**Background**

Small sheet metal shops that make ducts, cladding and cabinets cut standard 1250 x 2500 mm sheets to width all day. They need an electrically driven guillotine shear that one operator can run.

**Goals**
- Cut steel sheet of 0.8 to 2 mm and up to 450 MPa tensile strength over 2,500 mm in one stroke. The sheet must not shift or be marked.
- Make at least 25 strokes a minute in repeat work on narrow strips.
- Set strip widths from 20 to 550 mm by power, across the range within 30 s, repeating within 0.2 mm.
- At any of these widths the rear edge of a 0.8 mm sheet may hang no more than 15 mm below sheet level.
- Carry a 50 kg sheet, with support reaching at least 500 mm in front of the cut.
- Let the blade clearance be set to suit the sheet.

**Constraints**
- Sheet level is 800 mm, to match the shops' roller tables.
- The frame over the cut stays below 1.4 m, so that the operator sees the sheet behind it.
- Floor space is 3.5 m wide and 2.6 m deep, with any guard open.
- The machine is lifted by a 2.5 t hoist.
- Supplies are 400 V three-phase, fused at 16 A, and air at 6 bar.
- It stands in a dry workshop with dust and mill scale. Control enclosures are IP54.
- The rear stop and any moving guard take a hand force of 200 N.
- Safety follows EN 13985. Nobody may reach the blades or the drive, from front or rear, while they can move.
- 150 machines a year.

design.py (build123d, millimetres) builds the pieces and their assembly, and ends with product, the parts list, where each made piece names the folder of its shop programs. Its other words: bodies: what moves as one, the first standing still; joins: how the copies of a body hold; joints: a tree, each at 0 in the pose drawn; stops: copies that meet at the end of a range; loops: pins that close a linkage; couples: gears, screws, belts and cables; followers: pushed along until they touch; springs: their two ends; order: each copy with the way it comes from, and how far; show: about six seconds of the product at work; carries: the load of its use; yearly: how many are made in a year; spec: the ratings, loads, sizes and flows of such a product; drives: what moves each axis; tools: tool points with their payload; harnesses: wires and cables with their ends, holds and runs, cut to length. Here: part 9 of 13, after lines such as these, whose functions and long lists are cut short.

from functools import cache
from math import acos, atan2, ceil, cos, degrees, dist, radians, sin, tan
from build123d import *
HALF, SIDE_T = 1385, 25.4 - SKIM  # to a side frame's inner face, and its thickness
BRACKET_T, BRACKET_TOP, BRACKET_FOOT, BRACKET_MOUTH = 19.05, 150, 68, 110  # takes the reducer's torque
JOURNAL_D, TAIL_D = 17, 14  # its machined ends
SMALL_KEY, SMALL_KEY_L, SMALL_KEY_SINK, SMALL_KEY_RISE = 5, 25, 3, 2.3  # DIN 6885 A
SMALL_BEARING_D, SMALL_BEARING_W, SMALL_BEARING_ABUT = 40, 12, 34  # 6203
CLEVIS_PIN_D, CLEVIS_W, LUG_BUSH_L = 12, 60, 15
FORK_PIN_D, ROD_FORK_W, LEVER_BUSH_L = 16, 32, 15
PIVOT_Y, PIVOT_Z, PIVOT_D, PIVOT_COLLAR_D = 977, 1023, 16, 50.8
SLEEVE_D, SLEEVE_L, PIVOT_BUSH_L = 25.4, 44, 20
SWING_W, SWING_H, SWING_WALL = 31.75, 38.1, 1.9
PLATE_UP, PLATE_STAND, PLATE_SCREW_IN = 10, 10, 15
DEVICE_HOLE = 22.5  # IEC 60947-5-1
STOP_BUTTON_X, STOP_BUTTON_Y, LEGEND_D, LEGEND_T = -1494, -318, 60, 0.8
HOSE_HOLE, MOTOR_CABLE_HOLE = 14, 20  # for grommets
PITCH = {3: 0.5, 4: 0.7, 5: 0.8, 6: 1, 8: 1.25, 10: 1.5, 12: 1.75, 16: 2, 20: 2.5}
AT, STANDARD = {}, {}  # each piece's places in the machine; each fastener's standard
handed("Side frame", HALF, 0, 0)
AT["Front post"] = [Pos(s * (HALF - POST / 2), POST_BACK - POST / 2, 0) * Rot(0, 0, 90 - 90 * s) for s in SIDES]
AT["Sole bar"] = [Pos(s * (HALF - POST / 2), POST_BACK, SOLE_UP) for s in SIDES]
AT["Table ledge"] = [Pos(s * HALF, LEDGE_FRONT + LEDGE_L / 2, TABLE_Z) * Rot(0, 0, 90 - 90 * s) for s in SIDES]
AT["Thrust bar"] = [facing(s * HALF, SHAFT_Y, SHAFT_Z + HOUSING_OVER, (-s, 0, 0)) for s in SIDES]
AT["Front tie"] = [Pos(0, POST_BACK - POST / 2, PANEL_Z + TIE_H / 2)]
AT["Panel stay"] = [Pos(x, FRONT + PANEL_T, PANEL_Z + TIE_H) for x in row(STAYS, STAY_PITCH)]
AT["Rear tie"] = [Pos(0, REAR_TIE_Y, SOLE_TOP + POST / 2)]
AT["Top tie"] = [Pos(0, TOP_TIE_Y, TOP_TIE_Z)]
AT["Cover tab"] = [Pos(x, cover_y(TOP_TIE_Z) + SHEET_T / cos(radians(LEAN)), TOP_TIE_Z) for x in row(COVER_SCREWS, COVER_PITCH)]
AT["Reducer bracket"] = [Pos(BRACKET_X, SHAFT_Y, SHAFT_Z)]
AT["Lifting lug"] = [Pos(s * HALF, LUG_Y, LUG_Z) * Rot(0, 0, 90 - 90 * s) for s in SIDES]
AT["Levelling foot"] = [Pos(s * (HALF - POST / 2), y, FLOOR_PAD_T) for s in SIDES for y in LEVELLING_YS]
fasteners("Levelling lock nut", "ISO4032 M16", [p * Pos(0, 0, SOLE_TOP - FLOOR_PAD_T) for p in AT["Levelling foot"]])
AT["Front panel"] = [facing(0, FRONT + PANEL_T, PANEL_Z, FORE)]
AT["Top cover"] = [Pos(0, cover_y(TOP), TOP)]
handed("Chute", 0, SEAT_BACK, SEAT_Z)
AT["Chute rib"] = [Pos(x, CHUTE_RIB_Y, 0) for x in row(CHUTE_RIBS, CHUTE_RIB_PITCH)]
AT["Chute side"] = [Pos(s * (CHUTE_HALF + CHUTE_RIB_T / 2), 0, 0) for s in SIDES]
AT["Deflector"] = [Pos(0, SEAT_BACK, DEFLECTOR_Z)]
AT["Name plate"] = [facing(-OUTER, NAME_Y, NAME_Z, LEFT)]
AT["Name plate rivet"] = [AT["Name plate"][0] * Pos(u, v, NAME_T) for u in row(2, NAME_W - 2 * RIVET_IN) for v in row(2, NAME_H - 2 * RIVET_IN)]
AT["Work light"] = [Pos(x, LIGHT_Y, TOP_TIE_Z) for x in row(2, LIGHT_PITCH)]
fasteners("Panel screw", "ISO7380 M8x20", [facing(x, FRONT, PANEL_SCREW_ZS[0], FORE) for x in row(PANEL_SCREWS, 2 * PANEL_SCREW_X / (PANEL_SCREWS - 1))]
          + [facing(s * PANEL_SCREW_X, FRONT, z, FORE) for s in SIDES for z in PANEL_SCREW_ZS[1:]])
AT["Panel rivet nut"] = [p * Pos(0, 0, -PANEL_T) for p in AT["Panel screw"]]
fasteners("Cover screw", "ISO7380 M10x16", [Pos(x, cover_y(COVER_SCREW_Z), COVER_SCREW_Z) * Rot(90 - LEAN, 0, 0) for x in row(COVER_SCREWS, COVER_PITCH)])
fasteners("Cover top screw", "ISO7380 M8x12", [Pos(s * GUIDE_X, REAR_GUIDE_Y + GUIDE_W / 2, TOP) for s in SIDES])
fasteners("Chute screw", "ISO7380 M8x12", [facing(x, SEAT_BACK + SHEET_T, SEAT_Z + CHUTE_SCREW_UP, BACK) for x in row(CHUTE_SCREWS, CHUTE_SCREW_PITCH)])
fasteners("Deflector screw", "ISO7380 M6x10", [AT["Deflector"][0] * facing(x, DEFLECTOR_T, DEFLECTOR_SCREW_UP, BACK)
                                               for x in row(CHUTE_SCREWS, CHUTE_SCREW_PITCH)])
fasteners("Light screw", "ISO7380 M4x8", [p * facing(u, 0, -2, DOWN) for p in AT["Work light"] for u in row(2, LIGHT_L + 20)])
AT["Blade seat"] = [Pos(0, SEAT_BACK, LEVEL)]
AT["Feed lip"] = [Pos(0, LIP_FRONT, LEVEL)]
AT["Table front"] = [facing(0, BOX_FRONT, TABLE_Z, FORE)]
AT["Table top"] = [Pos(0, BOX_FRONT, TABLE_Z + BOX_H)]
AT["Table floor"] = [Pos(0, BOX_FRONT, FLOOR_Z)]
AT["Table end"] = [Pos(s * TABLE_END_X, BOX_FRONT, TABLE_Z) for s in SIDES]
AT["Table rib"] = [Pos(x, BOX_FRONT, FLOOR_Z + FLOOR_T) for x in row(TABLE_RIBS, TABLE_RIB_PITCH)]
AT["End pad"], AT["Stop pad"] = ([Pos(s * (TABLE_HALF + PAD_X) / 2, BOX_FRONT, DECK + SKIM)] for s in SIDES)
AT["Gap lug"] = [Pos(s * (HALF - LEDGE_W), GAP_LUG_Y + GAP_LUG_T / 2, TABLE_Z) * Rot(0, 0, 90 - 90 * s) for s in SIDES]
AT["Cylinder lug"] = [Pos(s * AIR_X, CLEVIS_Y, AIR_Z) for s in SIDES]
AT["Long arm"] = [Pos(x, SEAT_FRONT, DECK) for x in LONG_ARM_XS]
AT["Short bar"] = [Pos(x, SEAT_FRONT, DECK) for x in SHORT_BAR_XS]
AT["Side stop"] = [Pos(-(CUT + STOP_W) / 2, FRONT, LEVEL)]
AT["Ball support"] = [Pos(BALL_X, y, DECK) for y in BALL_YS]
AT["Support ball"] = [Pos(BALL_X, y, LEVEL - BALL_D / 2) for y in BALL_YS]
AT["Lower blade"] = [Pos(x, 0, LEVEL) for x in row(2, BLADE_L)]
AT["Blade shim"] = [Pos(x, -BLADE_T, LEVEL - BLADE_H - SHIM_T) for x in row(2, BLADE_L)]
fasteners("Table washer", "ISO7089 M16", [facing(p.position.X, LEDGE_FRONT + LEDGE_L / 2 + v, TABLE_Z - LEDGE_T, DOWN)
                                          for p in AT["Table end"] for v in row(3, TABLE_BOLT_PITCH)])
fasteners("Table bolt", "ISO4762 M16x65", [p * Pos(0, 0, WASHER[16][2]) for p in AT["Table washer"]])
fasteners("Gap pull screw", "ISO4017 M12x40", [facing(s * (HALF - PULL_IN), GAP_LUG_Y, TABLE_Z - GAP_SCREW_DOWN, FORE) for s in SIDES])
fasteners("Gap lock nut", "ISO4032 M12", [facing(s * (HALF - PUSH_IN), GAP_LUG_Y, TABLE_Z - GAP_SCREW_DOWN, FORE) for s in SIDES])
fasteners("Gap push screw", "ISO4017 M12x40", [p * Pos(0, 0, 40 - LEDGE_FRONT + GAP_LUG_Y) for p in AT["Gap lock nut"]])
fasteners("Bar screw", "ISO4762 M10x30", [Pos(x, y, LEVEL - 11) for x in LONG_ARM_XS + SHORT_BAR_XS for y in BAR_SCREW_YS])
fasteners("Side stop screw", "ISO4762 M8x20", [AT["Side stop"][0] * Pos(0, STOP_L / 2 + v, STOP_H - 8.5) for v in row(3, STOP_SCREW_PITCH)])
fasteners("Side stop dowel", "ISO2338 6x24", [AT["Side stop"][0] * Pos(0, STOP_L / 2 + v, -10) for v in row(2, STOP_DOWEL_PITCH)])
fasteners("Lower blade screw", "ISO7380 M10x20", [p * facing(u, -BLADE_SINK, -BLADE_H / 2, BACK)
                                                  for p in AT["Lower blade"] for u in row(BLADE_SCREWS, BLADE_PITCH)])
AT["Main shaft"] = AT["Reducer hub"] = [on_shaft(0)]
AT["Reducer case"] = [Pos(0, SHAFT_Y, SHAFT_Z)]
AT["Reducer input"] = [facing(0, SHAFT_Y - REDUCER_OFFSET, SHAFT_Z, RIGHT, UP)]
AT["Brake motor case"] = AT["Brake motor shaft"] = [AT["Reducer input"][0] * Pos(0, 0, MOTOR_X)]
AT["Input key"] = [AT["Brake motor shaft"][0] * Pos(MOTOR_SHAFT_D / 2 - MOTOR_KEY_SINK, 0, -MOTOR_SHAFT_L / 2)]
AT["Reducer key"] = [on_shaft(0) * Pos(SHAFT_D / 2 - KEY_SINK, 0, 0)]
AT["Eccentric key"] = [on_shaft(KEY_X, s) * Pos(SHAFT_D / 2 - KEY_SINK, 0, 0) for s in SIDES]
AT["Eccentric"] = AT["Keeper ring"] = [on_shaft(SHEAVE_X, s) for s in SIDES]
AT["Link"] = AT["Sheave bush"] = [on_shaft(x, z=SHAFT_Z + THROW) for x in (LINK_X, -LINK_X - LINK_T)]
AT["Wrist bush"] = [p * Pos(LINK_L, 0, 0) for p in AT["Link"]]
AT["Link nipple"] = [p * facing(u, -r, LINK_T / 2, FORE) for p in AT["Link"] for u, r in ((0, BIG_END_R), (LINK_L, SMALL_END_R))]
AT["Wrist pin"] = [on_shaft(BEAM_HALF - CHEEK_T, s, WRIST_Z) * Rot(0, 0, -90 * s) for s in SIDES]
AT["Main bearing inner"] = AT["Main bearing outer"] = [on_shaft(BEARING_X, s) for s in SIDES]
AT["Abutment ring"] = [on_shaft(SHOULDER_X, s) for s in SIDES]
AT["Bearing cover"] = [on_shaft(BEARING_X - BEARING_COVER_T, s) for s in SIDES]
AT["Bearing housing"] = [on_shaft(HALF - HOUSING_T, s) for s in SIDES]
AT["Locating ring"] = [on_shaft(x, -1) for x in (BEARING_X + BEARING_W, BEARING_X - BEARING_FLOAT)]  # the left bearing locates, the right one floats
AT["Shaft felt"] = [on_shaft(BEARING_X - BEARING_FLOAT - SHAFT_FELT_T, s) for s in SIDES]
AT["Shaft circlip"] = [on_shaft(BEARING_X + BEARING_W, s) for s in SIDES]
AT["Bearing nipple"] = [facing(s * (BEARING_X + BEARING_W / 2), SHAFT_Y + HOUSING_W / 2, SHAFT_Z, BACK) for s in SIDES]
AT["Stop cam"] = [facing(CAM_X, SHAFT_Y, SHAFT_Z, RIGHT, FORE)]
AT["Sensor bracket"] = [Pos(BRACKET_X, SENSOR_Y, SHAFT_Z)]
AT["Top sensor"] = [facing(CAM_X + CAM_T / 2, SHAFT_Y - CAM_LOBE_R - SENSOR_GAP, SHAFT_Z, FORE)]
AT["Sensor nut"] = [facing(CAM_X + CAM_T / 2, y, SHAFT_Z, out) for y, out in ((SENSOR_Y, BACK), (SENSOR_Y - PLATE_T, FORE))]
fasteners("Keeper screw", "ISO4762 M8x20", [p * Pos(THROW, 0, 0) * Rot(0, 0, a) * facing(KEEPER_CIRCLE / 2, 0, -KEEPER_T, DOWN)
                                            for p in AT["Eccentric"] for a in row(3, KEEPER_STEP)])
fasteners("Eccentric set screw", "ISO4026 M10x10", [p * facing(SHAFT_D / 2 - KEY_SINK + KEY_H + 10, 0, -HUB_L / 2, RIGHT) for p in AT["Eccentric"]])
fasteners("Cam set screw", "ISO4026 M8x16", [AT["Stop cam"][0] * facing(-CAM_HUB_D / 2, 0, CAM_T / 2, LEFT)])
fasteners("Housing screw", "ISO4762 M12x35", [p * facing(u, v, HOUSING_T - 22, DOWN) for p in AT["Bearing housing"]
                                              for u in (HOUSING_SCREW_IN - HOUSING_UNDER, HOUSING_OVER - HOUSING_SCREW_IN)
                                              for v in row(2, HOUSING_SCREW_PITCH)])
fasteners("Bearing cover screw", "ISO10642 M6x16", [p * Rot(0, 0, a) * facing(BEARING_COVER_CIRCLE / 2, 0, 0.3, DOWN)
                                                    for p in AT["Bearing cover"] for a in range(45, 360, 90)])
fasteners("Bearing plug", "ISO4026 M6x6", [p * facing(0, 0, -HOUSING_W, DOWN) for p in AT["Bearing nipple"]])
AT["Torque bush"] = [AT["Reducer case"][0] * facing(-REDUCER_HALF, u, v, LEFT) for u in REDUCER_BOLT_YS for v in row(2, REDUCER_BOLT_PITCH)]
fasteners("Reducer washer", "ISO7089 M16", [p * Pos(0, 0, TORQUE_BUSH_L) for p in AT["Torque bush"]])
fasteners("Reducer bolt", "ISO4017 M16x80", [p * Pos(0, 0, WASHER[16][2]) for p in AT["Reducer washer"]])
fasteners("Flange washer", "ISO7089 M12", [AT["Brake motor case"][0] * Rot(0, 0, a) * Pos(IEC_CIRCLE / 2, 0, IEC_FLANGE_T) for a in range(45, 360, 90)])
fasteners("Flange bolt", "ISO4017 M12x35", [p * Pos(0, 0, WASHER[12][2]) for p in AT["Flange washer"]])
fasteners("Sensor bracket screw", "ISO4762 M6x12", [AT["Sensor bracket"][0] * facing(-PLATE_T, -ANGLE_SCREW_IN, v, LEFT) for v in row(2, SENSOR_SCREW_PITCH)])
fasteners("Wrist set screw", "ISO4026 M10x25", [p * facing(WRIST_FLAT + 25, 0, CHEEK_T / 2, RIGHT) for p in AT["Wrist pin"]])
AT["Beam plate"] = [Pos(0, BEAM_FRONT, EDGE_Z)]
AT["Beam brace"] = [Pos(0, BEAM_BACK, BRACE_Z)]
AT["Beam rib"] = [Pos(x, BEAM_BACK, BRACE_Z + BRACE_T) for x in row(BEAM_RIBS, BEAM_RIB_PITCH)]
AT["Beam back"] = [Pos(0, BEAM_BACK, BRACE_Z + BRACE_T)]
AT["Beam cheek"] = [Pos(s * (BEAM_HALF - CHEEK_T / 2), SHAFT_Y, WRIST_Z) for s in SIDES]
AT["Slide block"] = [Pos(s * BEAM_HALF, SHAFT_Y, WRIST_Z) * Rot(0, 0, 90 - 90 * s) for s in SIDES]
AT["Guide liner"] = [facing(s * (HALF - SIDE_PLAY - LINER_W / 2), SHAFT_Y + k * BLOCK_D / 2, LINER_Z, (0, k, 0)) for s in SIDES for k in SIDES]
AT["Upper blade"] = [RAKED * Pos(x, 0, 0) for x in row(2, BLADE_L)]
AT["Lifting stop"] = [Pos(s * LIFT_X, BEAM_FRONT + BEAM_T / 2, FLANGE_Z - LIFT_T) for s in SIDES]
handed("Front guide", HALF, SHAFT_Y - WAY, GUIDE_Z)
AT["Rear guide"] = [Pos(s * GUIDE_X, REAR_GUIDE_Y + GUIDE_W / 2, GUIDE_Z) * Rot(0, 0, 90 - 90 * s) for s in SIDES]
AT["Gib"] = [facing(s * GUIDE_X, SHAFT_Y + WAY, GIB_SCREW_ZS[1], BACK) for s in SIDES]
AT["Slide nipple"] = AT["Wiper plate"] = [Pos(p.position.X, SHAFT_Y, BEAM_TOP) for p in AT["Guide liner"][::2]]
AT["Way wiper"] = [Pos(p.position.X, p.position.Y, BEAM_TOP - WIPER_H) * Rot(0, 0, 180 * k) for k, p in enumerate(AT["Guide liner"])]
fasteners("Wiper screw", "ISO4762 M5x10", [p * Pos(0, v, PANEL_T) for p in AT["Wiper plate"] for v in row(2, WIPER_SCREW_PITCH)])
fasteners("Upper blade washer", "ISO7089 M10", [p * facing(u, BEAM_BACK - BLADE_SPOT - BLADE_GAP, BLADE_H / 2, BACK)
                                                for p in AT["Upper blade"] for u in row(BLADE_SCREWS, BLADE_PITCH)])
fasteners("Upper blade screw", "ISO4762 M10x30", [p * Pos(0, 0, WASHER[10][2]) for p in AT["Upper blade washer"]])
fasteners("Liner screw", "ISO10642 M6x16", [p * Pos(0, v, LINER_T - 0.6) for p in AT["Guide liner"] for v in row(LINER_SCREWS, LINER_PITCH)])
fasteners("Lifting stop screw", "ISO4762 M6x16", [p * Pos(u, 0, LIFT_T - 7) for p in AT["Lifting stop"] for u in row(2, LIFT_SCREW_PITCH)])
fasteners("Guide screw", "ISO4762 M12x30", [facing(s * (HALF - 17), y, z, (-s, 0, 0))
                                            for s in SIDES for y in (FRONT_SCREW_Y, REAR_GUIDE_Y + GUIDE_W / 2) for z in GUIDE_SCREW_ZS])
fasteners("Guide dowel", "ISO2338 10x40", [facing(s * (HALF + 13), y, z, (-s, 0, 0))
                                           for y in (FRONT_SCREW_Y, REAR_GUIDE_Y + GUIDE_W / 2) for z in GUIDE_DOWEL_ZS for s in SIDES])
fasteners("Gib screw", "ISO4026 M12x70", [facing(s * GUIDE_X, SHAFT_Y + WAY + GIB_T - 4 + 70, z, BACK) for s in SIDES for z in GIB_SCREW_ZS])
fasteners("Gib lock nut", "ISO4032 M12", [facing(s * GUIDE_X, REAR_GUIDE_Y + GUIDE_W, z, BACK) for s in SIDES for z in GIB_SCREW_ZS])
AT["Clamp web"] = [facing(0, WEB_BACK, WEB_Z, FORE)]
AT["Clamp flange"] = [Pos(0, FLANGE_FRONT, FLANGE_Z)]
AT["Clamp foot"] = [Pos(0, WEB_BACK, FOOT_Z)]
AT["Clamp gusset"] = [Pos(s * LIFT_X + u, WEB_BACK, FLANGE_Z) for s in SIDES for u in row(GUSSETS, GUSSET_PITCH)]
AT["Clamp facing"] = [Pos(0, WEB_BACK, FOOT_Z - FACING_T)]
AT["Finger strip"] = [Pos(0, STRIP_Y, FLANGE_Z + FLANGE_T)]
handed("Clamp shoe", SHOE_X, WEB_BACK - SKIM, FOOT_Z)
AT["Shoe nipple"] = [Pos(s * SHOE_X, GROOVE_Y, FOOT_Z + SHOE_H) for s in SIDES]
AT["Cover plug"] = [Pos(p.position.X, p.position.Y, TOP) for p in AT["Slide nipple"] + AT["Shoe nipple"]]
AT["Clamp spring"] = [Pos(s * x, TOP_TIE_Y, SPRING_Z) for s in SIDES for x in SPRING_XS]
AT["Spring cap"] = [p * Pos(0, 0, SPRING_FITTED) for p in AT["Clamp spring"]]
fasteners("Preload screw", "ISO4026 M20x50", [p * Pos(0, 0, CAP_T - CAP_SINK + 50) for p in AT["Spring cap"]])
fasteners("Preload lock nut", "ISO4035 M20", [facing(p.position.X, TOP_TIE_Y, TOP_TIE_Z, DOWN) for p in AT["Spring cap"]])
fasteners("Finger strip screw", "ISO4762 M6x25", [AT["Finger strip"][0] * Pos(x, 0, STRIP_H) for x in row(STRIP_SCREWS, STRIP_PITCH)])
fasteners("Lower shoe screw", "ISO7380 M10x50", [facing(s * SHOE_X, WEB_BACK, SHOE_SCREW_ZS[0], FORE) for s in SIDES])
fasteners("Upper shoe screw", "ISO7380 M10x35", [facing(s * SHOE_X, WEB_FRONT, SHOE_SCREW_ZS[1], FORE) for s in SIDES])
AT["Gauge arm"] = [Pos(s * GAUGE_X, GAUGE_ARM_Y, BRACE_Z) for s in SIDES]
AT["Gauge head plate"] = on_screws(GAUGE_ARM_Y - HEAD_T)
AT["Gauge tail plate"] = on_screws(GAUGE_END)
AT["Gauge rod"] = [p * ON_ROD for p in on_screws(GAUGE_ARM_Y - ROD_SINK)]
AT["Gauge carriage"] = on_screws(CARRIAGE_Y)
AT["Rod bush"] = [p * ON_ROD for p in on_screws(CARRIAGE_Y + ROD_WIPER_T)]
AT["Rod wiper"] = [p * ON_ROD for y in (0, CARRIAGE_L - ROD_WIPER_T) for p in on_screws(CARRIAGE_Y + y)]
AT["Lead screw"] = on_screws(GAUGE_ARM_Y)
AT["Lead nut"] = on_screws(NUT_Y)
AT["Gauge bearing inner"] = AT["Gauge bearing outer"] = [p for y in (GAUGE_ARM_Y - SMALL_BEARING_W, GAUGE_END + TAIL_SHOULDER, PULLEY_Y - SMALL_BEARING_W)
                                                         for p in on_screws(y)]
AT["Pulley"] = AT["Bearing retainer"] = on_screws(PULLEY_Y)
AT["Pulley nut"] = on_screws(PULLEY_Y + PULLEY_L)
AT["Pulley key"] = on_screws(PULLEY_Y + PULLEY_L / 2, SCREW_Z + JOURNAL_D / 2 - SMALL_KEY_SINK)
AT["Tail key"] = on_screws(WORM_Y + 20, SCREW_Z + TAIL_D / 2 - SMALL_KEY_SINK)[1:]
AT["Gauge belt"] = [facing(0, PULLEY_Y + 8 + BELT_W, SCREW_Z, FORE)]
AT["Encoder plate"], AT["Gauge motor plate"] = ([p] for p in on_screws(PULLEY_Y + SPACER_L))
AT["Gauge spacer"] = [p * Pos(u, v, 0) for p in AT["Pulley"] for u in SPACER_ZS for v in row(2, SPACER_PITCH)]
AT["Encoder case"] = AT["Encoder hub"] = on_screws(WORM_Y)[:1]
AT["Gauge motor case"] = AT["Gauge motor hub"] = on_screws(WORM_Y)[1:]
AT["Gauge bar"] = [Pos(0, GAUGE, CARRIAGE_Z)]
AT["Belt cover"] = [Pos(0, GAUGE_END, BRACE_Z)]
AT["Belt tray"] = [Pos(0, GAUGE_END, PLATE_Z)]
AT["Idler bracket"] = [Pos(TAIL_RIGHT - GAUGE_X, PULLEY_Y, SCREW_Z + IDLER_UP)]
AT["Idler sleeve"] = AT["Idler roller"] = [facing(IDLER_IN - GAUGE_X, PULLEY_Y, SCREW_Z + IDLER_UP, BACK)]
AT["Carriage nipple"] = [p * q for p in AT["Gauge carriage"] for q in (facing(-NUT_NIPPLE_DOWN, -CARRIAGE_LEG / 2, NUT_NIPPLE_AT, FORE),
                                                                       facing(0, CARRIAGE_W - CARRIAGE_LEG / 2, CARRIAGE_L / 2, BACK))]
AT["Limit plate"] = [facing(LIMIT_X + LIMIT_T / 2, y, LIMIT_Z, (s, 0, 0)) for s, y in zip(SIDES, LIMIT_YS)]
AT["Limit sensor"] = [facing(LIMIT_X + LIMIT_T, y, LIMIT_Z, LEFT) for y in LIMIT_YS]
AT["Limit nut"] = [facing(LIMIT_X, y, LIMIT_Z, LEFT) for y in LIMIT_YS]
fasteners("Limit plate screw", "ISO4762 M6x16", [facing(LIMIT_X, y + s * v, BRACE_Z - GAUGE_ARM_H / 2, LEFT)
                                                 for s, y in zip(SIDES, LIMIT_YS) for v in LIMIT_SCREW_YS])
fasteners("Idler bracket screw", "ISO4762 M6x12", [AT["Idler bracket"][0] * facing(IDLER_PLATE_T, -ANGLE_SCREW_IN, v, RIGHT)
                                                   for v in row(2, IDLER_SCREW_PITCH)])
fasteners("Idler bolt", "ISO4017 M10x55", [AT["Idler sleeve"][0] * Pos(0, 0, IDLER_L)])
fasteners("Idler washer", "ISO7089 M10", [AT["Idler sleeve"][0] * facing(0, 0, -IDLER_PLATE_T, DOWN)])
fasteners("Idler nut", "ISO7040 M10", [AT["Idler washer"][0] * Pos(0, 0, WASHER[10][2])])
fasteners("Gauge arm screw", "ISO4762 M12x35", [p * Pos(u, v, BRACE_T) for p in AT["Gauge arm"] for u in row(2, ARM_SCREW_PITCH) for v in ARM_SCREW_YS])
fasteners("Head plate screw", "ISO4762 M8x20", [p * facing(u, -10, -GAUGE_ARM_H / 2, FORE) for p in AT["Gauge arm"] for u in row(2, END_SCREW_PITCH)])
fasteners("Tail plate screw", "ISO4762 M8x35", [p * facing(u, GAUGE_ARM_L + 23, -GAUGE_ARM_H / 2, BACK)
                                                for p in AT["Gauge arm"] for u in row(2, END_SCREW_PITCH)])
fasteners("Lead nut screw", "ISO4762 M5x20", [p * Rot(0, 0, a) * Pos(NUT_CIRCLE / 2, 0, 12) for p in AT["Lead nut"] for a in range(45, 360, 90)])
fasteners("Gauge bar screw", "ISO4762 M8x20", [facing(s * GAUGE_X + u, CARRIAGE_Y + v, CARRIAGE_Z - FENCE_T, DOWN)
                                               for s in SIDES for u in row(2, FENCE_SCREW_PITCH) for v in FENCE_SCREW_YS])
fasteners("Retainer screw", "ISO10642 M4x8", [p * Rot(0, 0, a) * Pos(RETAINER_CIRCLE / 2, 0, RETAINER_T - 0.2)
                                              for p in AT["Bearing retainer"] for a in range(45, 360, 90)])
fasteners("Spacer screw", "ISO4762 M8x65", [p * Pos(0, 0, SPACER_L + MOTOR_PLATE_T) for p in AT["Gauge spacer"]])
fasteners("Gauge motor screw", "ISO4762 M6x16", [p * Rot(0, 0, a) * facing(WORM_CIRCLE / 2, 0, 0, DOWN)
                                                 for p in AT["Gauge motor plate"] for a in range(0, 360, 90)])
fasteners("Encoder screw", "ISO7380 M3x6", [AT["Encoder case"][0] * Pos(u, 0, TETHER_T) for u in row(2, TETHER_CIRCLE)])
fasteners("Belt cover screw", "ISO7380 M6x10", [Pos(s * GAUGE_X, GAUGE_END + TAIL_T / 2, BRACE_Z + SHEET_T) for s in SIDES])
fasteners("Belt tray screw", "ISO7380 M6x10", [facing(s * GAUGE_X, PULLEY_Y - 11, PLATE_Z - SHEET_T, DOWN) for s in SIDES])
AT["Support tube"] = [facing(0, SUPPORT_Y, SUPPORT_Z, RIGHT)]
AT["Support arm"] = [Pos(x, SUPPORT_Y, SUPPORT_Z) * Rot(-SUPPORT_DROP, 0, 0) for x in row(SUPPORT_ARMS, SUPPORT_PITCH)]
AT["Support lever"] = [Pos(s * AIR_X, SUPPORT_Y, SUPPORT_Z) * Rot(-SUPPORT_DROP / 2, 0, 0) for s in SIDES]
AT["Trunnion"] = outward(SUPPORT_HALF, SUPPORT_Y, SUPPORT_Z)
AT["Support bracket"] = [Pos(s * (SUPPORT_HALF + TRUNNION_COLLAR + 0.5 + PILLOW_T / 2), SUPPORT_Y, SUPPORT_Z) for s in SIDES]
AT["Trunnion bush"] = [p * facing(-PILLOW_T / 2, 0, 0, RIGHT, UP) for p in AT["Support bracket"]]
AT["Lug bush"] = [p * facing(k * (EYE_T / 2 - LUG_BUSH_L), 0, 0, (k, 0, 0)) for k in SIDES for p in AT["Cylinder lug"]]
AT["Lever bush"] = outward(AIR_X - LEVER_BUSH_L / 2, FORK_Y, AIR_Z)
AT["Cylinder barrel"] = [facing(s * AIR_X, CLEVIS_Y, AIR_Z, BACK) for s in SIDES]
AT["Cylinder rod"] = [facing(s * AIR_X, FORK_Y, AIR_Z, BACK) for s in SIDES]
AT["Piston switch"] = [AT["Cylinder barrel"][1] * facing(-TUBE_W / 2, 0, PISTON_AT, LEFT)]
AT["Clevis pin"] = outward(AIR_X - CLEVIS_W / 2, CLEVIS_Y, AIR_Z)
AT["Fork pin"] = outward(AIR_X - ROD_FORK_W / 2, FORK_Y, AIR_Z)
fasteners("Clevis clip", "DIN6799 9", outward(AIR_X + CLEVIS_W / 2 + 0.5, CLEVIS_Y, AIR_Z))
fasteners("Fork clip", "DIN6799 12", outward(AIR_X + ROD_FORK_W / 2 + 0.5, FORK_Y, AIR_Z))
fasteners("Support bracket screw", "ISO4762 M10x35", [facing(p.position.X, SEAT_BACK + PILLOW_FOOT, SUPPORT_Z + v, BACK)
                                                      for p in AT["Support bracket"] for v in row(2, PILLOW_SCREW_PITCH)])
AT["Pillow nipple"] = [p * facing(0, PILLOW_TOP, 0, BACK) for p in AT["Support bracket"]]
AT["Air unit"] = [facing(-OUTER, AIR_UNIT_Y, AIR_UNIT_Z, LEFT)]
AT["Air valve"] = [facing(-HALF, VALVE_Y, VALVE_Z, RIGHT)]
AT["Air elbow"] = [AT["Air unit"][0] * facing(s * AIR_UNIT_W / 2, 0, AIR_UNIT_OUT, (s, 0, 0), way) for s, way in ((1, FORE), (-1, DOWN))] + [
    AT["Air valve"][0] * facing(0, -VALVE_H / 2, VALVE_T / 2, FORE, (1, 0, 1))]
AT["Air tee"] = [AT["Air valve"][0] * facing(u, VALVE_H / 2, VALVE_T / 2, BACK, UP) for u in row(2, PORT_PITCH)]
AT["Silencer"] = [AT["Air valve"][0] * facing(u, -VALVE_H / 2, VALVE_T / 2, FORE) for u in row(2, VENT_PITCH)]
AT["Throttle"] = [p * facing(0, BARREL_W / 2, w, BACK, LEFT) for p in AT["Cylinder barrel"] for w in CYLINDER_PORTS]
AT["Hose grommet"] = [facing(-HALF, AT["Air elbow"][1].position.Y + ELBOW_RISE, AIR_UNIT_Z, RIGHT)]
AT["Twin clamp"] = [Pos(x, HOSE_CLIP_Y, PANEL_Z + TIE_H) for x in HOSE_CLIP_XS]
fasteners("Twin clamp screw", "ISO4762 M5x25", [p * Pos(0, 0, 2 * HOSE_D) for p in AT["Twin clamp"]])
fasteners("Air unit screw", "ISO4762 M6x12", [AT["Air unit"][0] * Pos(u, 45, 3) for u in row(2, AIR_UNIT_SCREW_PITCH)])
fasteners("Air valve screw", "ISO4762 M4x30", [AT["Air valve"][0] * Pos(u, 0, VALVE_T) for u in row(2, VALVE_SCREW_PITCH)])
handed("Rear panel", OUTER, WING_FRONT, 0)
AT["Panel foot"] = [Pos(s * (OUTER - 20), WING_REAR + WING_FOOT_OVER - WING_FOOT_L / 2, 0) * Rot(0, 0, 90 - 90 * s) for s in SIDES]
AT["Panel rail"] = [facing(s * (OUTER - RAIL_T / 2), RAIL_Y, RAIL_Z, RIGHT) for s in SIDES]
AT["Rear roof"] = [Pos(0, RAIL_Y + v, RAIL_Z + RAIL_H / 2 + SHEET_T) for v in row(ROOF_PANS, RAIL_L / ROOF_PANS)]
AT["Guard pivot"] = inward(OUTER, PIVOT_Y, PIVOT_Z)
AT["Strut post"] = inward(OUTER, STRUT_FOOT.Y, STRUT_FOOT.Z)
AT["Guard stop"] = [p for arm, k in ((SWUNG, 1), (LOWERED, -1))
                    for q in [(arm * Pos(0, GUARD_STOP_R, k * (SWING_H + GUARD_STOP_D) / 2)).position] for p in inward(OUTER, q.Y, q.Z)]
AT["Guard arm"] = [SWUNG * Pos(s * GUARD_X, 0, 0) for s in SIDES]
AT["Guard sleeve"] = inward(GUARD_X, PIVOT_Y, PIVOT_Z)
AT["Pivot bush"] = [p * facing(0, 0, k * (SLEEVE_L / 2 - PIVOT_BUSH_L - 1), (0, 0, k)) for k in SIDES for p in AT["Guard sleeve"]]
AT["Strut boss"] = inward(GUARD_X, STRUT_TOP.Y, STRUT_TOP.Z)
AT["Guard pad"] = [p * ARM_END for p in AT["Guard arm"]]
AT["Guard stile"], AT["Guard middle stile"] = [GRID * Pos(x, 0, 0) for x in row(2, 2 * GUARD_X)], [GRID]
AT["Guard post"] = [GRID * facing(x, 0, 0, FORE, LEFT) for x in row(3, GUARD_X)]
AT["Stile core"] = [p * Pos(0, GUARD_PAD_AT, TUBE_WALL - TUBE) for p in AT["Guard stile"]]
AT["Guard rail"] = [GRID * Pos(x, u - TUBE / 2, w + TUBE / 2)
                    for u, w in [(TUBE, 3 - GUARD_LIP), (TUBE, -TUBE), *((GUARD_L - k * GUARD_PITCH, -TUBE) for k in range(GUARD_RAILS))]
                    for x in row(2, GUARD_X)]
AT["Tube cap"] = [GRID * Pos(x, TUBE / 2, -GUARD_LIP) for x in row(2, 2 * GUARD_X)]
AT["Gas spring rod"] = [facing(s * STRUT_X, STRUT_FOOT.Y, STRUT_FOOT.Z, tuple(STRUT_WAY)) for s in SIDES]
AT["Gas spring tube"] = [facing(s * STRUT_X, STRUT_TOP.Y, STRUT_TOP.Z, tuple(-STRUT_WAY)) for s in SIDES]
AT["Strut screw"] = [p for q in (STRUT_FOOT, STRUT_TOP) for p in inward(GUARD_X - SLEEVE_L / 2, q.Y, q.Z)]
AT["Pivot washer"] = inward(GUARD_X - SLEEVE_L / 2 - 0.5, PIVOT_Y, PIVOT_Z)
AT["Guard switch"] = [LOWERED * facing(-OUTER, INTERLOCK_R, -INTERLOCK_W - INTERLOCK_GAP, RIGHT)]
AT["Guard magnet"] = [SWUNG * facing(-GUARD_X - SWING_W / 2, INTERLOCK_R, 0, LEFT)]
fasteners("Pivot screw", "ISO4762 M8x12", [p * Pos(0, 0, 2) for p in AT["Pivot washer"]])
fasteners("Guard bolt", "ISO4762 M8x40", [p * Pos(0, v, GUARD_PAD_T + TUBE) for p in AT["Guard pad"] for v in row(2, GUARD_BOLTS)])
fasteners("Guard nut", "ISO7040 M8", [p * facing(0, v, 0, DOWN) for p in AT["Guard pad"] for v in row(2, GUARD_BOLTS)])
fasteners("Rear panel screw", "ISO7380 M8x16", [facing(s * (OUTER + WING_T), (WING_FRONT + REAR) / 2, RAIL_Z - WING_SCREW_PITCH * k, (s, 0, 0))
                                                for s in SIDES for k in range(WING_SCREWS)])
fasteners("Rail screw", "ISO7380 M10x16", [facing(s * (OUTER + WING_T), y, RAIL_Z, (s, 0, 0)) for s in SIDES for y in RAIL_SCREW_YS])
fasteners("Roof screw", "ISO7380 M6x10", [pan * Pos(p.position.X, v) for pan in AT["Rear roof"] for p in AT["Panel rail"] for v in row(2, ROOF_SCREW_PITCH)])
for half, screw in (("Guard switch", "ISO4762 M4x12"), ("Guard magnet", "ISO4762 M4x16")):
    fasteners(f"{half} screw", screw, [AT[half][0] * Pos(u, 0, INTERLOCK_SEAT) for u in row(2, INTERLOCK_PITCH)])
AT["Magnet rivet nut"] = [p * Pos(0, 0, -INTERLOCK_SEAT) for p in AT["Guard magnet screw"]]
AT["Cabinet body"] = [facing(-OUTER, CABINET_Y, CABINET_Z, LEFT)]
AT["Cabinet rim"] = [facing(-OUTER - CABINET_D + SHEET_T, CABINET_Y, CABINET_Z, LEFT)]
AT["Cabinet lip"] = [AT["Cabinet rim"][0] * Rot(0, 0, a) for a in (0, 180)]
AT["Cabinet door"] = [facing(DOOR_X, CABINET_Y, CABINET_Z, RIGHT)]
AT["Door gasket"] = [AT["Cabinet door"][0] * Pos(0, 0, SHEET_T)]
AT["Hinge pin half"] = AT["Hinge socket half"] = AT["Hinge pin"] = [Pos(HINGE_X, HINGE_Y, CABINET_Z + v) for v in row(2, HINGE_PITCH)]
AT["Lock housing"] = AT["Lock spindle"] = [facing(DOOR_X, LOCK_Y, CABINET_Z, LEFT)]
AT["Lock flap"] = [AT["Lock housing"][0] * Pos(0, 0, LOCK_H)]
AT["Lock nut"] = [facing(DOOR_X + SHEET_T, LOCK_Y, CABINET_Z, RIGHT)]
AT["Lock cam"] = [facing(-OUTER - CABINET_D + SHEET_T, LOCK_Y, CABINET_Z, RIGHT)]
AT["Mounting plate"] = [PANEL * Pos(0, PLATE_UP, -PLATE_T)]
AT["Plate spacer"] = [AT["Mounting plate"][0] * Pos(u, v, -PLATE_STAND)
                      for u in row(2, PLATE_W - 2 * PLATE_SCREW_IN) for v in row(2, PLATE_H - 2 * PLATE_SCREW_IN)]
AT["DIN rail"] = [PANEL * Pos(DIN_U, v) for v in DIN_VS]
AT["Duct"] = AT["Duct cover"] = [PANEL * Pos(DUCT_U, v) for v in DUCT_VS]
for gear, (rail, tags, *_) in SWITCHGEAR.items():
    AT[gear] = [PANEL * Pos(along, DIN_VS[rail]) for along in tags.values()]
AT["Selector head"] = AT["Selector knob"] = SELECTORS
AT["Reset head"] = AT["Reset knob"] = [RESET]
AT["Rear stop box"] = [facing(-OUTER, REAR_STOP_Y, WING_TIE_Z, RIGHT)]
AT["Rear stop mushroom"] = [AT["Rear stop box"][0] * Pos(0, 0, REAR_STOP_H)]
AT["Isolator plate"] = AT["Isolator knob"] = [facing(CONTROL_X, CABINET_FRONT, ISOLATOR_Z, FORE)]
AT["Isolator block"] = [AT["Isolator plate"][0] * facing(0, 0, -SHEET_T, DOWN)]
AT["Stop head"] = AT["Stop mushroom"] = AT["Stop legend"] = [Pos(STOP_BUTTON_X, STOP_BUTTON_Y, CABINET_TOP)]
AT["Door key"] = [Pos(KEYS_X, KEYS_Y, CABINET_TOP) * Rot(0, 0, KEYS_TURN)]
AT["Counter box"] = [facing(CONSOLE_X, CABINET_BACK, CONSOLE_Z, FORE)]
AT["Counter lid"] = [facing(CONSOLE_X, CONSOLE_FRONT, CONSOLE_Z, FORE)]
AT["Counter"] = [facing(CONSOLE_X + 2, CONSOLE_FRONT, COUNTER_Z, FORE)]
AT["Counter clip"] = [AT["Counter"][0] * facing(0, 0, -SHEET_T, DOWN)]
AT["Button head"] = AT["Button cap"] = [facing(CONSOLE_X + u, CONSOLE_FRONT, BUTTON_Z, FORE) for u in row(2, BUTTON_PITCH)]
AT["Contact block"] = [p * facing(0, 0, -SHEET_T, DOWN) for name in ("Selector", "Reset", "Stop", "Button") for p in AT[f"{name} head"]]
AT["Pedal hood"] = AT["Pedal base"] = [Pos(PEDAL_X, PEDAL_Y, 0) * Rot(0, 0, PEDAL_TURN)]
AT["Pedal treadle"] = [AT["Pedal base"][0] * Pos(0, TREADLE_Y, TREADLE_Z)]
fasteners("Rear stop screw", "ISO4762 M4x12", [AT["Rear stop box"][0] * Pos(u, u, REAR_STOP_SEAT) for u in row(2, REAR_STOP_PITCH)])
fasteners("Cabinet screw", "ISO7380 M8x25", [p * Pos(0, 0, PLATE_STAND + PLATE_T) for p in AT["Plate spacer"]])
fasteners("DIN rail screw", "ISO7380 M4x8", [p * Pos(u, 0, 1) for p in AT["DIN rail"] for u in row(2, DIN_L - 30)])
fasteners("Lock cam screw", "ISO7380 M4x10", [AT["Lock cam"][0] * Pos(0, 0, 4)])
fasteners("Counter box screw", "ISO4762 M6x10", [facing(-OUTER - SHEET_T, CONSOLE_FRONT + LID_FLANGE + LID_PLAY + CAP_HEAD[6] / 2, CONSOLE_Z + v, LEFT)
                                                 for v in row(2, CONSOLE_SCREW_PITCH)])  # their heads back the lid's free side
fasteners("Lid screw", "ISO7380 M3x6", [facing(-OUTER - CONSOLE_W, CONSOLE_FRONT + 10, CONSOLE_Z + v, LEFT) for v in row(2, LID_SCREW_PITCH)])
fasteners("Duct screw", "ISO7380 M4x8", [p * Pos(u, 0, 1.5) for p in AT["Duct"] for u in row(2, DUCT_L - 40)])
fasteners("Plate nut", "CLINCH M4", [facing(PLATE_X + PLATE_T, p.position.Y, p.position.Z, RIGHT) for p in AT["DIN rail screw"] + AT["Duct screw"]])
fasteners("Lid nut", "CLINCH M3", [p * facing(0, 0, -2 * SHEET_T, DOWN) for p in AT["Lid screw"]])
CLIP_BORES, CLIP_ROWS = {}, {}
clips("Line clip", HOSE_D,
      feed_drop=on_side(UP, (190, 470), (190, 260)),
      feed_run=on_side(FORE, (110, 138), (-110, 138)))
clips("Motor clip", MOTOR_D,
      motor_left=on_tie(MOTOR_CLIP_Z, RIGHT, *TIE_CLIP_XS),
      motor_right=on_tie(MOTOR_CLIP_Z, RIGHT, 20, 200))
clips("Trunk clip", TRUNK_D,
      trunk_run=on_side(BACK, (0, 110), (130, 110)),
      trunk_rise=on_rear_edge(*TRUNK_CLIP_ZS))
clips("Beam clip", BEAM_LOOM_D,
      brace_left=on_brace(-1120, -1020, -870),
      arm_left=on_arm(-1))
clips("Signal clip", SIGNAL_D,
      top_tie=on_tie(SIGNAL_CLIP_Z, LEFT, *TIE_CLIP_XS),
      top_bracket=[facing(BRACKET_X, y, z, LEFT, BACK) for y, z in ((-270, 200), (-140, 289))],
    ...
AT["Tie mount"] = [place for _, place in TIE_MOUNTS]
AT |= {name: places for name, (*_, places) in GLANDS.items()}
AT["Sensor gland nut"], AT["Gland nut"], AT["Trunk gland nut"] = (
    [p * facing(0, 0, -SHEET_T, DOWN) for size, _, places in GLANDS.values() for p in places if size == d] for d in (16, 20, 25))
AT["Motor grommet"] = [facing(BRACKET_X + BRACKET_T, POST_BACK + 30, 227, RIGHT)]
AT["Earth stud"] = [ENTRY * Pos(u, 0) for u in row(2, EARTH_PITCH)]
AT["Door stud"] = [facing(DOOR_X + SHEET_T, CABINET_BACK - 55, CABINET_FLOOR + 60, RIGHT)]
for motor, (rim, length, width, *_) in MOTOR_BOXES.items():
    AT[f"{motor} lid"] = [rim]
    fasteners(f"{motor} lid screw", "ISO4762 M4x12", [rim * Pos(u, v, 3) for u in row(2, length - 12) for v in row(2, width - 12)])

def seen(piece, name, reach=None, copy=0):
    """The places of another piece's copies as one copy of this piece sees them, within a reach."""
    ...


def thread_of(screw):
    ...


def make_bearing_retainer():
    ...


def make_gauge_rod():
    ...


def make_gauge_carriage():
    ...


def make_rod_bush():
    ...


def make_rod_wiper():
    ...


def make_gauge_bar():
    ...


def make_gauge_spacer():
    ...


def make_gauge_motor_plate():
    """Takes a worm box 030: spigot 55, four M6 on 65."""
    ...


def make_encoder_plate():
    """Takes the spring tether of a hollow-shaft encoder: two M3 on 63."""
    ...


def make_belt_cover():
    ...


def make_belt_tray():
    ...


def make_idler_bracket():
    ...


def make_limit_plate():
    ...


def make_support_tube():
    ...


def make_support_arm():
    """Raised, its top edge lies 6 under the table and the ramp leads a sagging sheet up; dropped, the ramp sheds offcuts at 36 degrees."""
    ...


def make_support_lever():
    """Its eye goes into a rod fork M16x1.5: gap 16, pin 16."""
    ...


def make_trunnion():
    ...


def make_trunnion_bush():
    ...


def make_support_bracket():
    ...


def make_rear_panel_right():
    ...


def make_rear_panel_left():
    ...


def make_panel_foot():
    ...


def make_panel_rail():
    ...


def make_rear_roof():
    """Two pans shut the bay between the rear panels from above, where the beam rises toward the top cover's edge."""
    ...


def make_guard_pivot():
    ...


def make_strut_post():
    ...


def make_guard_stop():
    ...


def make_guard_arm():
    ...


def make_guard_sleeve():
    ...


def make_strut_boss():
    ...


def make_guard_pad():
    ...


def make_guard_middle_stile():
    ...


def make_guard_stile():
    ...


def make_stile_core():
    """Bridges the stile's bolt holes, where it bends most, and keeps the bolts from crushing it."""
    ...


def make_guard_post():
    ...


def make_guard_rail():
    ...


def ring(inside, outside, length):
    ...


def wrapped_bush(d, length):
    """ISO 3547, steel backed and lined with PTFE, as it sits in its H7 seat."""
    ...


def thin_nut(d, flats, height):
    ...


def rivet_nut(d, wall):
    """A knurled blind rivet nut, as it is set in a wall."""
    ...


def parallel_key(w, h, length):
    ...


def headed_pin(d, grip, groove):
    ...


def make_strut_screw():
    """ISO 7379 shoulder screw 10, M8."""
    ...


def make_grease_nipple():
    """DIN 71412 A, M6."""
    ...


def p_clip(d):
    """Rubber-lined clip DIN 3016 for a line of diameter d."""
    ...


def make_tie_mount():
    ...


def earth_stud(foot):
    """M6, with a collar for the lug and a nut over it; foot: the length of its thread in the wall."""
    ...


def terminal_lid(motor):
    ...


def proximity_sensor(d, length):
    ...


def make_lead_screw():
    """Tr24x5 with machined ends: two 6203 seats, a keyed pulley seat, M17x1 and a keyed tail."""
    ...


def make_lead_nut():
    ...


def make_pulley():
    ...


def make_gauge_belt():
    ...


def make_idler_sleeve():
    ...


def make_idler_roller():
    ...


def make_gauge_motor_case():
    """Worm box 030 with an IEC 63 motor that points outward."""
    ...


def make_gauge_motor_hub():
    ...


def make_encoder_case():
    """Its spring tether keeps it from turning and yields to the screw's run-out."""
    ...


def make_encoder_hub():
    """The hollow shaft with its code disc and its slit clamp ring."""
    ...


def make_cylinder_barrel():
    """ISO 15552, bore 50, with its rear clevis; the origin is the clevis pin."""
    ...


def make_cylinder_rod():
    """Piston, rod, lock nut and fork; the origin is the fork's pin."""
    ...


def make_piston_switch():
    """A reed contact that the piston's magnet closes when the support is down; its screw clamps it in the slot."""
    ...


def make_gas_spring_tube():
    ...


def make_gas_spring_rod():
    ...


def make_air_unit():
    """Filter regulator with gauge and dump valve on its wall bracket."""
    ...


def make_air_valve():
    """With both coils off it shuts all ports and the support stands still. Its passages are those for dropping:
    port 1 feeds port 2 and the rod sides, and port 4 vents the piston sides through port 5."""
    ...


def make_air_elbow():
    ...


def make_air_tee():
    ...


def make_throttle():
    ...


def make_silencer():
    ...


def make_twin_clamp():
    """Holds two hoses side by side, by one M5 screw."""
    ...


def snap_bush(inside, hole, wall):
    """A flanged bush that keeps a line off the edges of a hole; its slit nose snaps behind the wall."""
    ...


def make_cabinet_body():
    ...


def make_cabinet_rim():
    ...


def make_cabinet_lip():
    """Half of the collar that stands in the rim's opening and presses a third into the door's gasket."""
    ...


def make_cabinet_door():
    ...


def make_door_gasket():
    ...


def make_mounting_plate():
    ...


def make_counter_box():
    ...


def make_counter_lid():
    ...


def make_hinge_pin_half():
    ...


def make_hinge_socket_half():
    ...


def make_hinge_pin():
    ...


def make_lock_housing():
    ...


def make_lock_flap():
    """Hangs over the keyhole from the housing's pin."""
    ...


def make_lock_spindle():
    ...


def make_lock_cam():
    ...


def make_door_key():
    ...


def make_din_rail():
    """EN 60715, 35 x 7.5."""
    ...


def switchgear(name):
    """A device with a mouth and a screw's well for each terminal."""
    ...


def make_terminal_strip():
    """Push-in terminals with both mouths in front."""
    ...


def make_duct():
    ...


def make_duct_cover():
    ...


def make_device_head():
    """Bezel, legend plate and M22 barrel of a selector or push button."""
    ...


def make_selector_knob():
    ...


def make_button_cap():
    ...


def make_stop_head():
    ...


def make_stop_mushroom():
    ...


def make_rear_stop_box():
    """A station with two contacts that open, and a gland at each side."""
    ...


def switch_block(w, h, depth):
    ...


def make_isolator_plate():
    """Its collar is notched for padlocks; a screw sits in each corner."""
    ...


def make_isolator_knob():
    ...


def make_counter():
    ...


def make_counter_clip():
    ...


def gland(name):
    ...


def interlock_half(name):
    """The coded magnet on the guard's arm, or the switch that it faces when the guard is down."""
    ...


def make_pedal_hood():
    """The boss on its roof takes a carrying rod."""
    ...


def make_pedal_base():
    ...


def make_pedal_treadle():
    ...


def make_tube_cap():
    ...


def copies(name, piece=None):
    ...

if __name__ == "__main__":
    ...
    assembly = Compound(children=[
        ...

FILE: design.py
        *copies("Bearing retainer", make_bearing_retainer()),  # Bearing retainer
        *copies("Retainer screw"),  # Retainer screw
        *copies("Gauge rod", make_gauge_rod()),  # Gauge rod
        *copies("Gauge carriage", make_gauge_carriage()),  # Gauge carriage
        *copies("Rod bush", make_rod_bush()),  # Rod bush
        *copies("Rod wiper", make_rod_wiper()),  # Rod wiper
        *copies("Lead screw", make_lead_screw()),  # Lead screw
        *copies("Lead nut", make_lead_nut()),  # Lead nut
        *copies("Gauge bearing inner", ring(JOURNAL_D, 24.4, SMALL_BEARING_W)),  # Gauge bearing inner
        *copies("Gauge bearing outer", ring(24.44, SMALL_BEARING_D, SMALL_BEARING_W)),  # Gauge bearing outer
        *copies("Pulley", make_pulley()),  # Pulley
        *copies("Pulley nut", thin_nut(17, 24, 6)),  # Pulley nut
        *copies("Pulley key", parallel_key(SMALL_KEY, SMALL_KEY, SMALL_KEY_L)),  # Pulley key
        *copies("Tail key", parallel_key(SMALL_KEY, SMALL_KEY, SMALL_KEY_L)),  # Tail key
        *copies("Gauge belt", make_gauge_belt()),  # Gauge belt
        *copies("Gauge motor plate", make_gauge_motor_plate()),  # Gauge motor plate
        *copies("Encoder plate", make_encoder_plate()),  # Encoder plate
        *copies("Gauge spacer", make_gauge_spacer()),  # Gauge spacer
        *copies("Encoder case", make_encoder_case()),  # Encoder case
        *copies("Encoder hub", make_encoder_hub()),  # Encoder hub
        *copies("Gauge motor case", make_gauge_motor_case()),  # Gauge motor case
        *copies("Gauge motor hub", make_gauge_motor_hub()),  # Gauge motor hub
        *copies("Gauge bar", make_gauge_bar()),  # Gauge bar
        *copies("Belt cover", make_belt_cover()),  # Belt cover
        *copies("Belt tray", make_belt_tray()),  # Belt tray
        *copies("Idler bracket", make_idler_bracket()),  # Idler bracket
        *copies("Idler sleeve", make_idler_sleeve()),  # Idler sleeve
        *copies("Idler roller", make_idler_roller()),  # Idler roller
        *copies("Carriage nipple", make_grease_nipple()),  # Carriage nipple
        *copies("Limit plate", make_limit_plate()),  # Limit plate
        *copies("Limit sensor", proximity_sensor(12, 35)),  # Limit sensor
        *copies("Limit nut", thin_nut(12, 17, 4)),  # Limit nut
        *copies("Limit plate screw"),  # Limit plate screw
        *copies("Idler bracket screw"),  # Idler bracket screw
        *copies("Idler bolt"),  # Idler bolt
        *copies("Idler washer"),  # Idler washer
        *copies("Idler nut"),  # Idler nut
        *copies("Belt tray screw"),  # Belt tray screw
        *copies("Gauge arm screw"),  # Gauge arm screw
        *copies("Head plate screw"),  # Head plate screw
        *copies("Tail plate screw"),  # Tail plate screw
        *copies("Lead nut screw"),  # Lead nut screw
        *copies("Gauge bar screw"),  # Gauge bar screw
        *copies("Spacer screw"),  # Spacer screw
        *copies("Gauge motor screw"),  # Gauge motor screw
        *copies("Encoder screw"),  # Encoder screw
        *copies("Belt cover screw"),  # Belt cover screw
        *copies("Support tube", make_support_tube()),  # Support tube
        *copies("Support arm", make_support_arm()),  # Support arm
        *copies("Support lever", make_support_lever()),  # Support lever
        *copies("Trunnion", make_trunnion()),  # Trunnion
        *copies("Trunnion bush", make_trunnion_bush()),  # Trunnion bush
        *copies("Support bracket", make_support_bracket()),  # Support bracket
        *copies("Cylinder barrel", make_cylinder_barrel()),  # Cylinder barrel
        *copies("Cylinder rod", make_cylinder_rod()),  # Cylinder rod
        *copies("Lug bush", wrapped_bush(CLEVIS_PIN_D, LUG_BUSH_L)),  # Lug bush
        *copies("Lever bush", wrapped_bush(FORK_PIN_D, LEVER_BUSH_L)),  # Lever bush
        *copies("Clevis pin", headed_pin(CLEVIS_PIN_D, CLEVIS_W, 9)),  # Clevis pin
        *copies("Fork pin", headed_pin(FORK_PIN_D, ROD_FORK_W, 12)),  # Fork pin
        *copies("Clevis clip"),  # Clevis clip
        *copies("Fork clip"),  # Fork clip
        *copies("Support bracket screw"),  # Support bracket screw
        *copies("Pillow nipple", make_grease_nipple()),  # Pillow nipple
        *copies("Air unit", make_air_unit()),  # Air unit
        *copies("Air valve", make_air_valve()),  # Air valve
        *copies("Air elbow", make_air_elbow()),  # Air elbow
        *copies("Air tee", make_air_tee()),  # Air tee
        *copies("Silencer", make_silencer()),  # Silencer
        *copies("Throttle", make_throttle()),  # Throttle
        *copies("Piston switch", make_piston_switch()),  # Piston switch
        *copies("Hose grommet", snap_bush(11, HOSE_HOLE, SIDE_T)),  # Hose grommet
        *copies("Twin clamp", make_twin_clamp()),  # Twin clamp
        *copies("Twin clamp screw"),  # Twin clamp screw
        *copies("Air unit screw"),  # Air unit screw
        *copies("Air valve screw"),  # Air valve screw
        *copies("Rear panel right", make_rear_panel_right()),  # Rear panel right
        *copies("Rear panel left", make_rear_panel_left()),  # Rear panel left
        *copies("Panel foot", make_panel_foot()),  # Panel foot
        *copies("Panel rail", make_panel_rail()),  # Panel rail
        *copies("Rear roof", make_rear_roof()),  # Rear roof
        *copies("Roof screw"),  # Roof screw
        *copies("Guard pivot", make_guard_pivot()),  # Guard pivot
        *copies("Strut post", make_strut_post()),  # Strut post
        *copies("Guard stop", make_guard_stop()),  # Guard stop
        *copies("Guard arm", make_guard_arm()),  # Guard arm
        *copies("Guard sleeve", make_guard_sleeve()),  # Guard sleeve
        *copies("Pivot bush", wrapped_bush(PIVOT_D, PIVOT_BUSH_L)),  # Pivot bush
        *copies("Strut boss", make_strut_boss()),  # Strut boss
        *copies("Guard pad", make_guard_pad()),  # Guard pad
        *copies("Guard stile", make_guard_stile()),  # Guard stile
        *copies("Guard middle stile", make_guard_middle_stile()),  # Guard middle stile
        *copies("Stile core", make_stile_core()),  # Stile core
        *copies("Guard post", make_guard_post()),  # Guard post
        *copies("Guard rail", make_guard_rail()),  # Guard rail
        *copies("Tube cap", make_tube_cap()),  # Tube cap
        *copies("Gas spring rod", make_gas_spring_rod()),  # Gas spring rod
        *copies("Gas spring tube", make_gas_spring_tube()),  # Gas spring tube
        *copies("Strut screw", make_strut_screw()),  # Strut screw
        *copies("Pivot washer", ring(8.4, 24, 2)),  # Pivot washer
        *copies("Guard switch", interlock_half("Guard switch")),  # Guard switch
        *copies("Pivot screw"),  # Pivot screw
        *copies("Guard bolt"),  # Guard bolt
        *copies("Guard nut"),  # Guard nut
        *copies("Rear panel screw"),  # Rear panel screw
        *copies("Rail screw"),  # Rail screw
        *copies("Guard switch screw"),  # Guard switch screw
        *copies("Guard magnet", interlock_half("Guard magnet")),  # Guard magnet
        *copies("Guard magnet screw"),  # Guard magnet screw
        *copies("Magnet rivet nut", rivet_nut(4, SWING_WALL)),  # Magnet rivet nut
        *copies("Cabinet body", make_cabinet_body()),  # Cabinet body
        *copies("Cabinet rim", make_cabinet_rim()),  # Cabinet rim
        *copies("Cabinet lip", make_cabinet_lip()),  # Cabinet lip
        *copies("Cabinet door", make_cabinet_door()),  # Cabinet door
        *copies("Door gasket", make_door_gasket()),  # Door gasket
        *copies("Hinge pin half", make_hinge_pin_half()),  # Hinge pin half
        *copies("Hinge socket half", make_hinge_socket_half()),  # Hinge socket half
        *copies("Hinge pin", make_hinge_pin()),  # Hinge pin
        *copies("Lock housing", make_lock_housing()),  # Lock housing
        *copies("Lock spindle", make_lock_spindle()),  # Lock spindle
        *copies("Lock flap", make_lock_flap()),  # Lock flap
        *copies("Lock nut", thin_nut(22, 27, 4)),  # Lock nut
        *copies("Lock cam", make_lock_cam()),  # Lock cam
        *copies("Mounting plate", make_mounting_plate()),  # Mounting plate

        *copies("Plate spacer", ring(8.4, 16, PLATE_STAND)),  # Plate spacer
        *copies("DIN rail", make_din_rail()),  # DIN rail
        *copies("Motor breaker", switchgear("Motor breaker")),  # Motor breaker
        *copies("Gauge breaker", switchgear("Gauge breaker")),  # Gauge breaker
        *copies("Control breaker", switchgear("Control breaker")),  # Control breaker
        *copies("Power supply", switchgear("Power supply")),  # Power supply
        *copies("Safety controller", switchgear("Safety controller")),  # Safety controller
        *copies("Main contactor", switchgear("Main contactor")),  # Main contactor
        *copies("Gauge inverter", switchgear("Gauge inverter")),  # Gauge inverter
        *copies("Terminal strip", make_terminal_strip()),  # Terminal strip
        *copies("Duct", make_duct()),  # Duct
        *copies("Duct cover", make_duct_cover()),  # Duct cover
        *copies("Duct screw"),  # Duct screw
        *copies("Selector head", make_device_head()),  # Selector head
        *copies("Selector knob", make_selector_knob()),  # Selector knob
        *copies("Reset head", make_device_head()),  # Reset head
        *copies("Reset knob", make_selector_knob()),  # Reset knob
        *copies("Isolator plate", make_isolator_plate()),  # Isolator plate
        *copies("Isolator knob", make_isolator_knob()),  # Isolator knob
        *copies("Isolator block", switch_block(48, 60, 52)),  # Isolator block
        *copies("Stop head", make_stop_head()),  # Stop head
        *copies("Stop mushroom", make_stop_mushroom()),  # Stop mushroom
        *copies("Stop legend", ring(DEVICE_HOLE, LEGEND_D, LEGEND_T)),  # Stop legend
        *copies("Rear stop box", make_rear_stop_box()),  # Rear stop box
        *copies("Rear stop mushroom", make_stop_mushroom()),  # Rear stop mushroom
        *copies("Rear stop screw"),  # Rear stop screw
        *copies("Door key", make_door_key()),  # Door key
        *copies("Counter box", make_counter_box()),  # Counter box
        *copies("Counter lid", make_counter_lid()),  # Counter lid
        *copies("Counter", make_counter()),  # Counter
        *copies("Counter clip", make_counter_clip()),  # Counter clip
        *copies("Button head", make_device_head()),  # Button head
        *copies("Button cap", make_button_cap()),  # Button cap
        *copies("Contact block", switch_block(30, 40, 45)),  # Contact block
        *copies("Cable gland", gland("Cable gland")),  # Cable gland
        *copies("Gland nut", thin_nut(20, 26, 6)),  # Gland nut
        *copies("Pedal gland", gland("Pedal gland")),  # Pedal gland
        *copies("Motor gland", gland("Motor gland")),  # Motor gland
        *copies("Sensor gland", gland("Sensor gland")),  # Sensor gland
        *copies("Sensor gland nut", thin_nut(16, 22, 5)),  # Sensor gland nut
        *copies("Trunk gland", gland("Trunk gland")),  # Trunk gland
        *copies("Trunk gland nut", thin_nut(25, 32, 6)),  # Trunk gland nut
        *copies("Console gland", gland("Console gland")),  # Console gland
        *copies("Motor grommet", snap_bush(16, MOTOR_CABLE_HOLE, BRACKET_T)),  # Motor grommet
        *copies("Earth stud", earth_stud(11)),  # Earth stud
        *copies("Door stud", earth_stud(0)),  # Door stud
        *copies("Tie mount", make_tie_mount()),  # Tie mount
        *copies("Line clip", p_clip(CLIP_BORES["Line clip"])),  # Line clip
        *copies("Line clip screw"),  # Line clip screw
        *copies("Motor clip", p_clip(CLIP_BORES["Motor clip"])),  # Motor clip
        *copies("Motor clip screw"),  # Motor clip screw
        *copies("Trunk clip", p_clip(CLIP_BORES["Trunk clip"])),  # Trunk clip
        *copies("Trunk clip screw"),  # Trunk clip screw
        *copies("Beam clip", p_clip(CLIP_BORES["Beam clip"])),  # Beam clip
        *copies("Beam clip screw"),  # Beam clip screw
        *copies("Signal clip", p_clip(CLIP_BORES["Signal clip"])),  # Signal clip
        *copies("Signal clip screw"),  # Signal clip screw
        *copies("Brake motor lid", terminal_lid("Brake motor")),  # Brake motor lid
        *copies("Brake motor lid screw"),  # Brake motor lid screw
        *copies("Gauge motor lid", terminal_lid("Gauge motor")),  # Gauge motor lid
        *copies("Gauge motor lid screw"),  # Gauge motor lid screw
        *copies("Pedal hood", make_pedal_hood()),  # Pedal hood
        *copies("Pedal base", make_pedal_base()),  # Pedal base
        *copies("Pedal treadle", make_pedal_treadle()),  # Pedal treadle
        *copies("Cabinet screw"),  # Cabinet screw
        *copies("DIN rail screw"),  # DIN rail screw
        *copies("Lock cam screw"),  # Lock cam screw
        *copies("Counter box screw"),  # Counter box screw
        *copies("Lid screw"),  # Lid screw
        *copies("Lid nut"),  # Lid nut
        *copies("Plate nut"),  # Plate nut
    ])


# ---------------------------------------------------------------- Product
def every(*names):
    return [f"{name}-{k + 1}" for name in names for k in range(len(AT[name]))]


def place_of(copy):
    name, _, number = copy.rpartition("-")
    return AT[name][int(number) - 1]


def point(copy, x=0, y=0, z=0):
    return [round(v, 4) for v in (place_of(copy) * Pos(x, y, z)).position]


def axis(copy, sign=1):
    return [round(sign * v, 6) for v in place_of(copy).z_axis.direction]


def made(material, finish, *names):
    return {name: {"folder": name.lower().replace(" ", "_"), "material": material, "finish": finish} for name in names}


def bought(what, finish, grams, *threads, **more):
    return {"bought": what, "finish": finish, "grams": grams, **({"threads": list(threads)} if threads else {}), **more}


def thread(male, d, pitch, z0, z1, at=Location()):
    return {"male": male, "d": d, "pitch": pitch, "from": list((at * Pos(0, 0, z0)).position), "to": list((at * Pos(0, 0, z1)).position)}


def takes(piece, screw, grip, reach=None):
    """A bought unit's tapped holes for a screw that reaches them through a grip."""
    d, length = thread_of(screw)
    return [thread(False, d, PITCH[d], -grip, -length - 2, p) for p in seen(piece, screw, reach)]
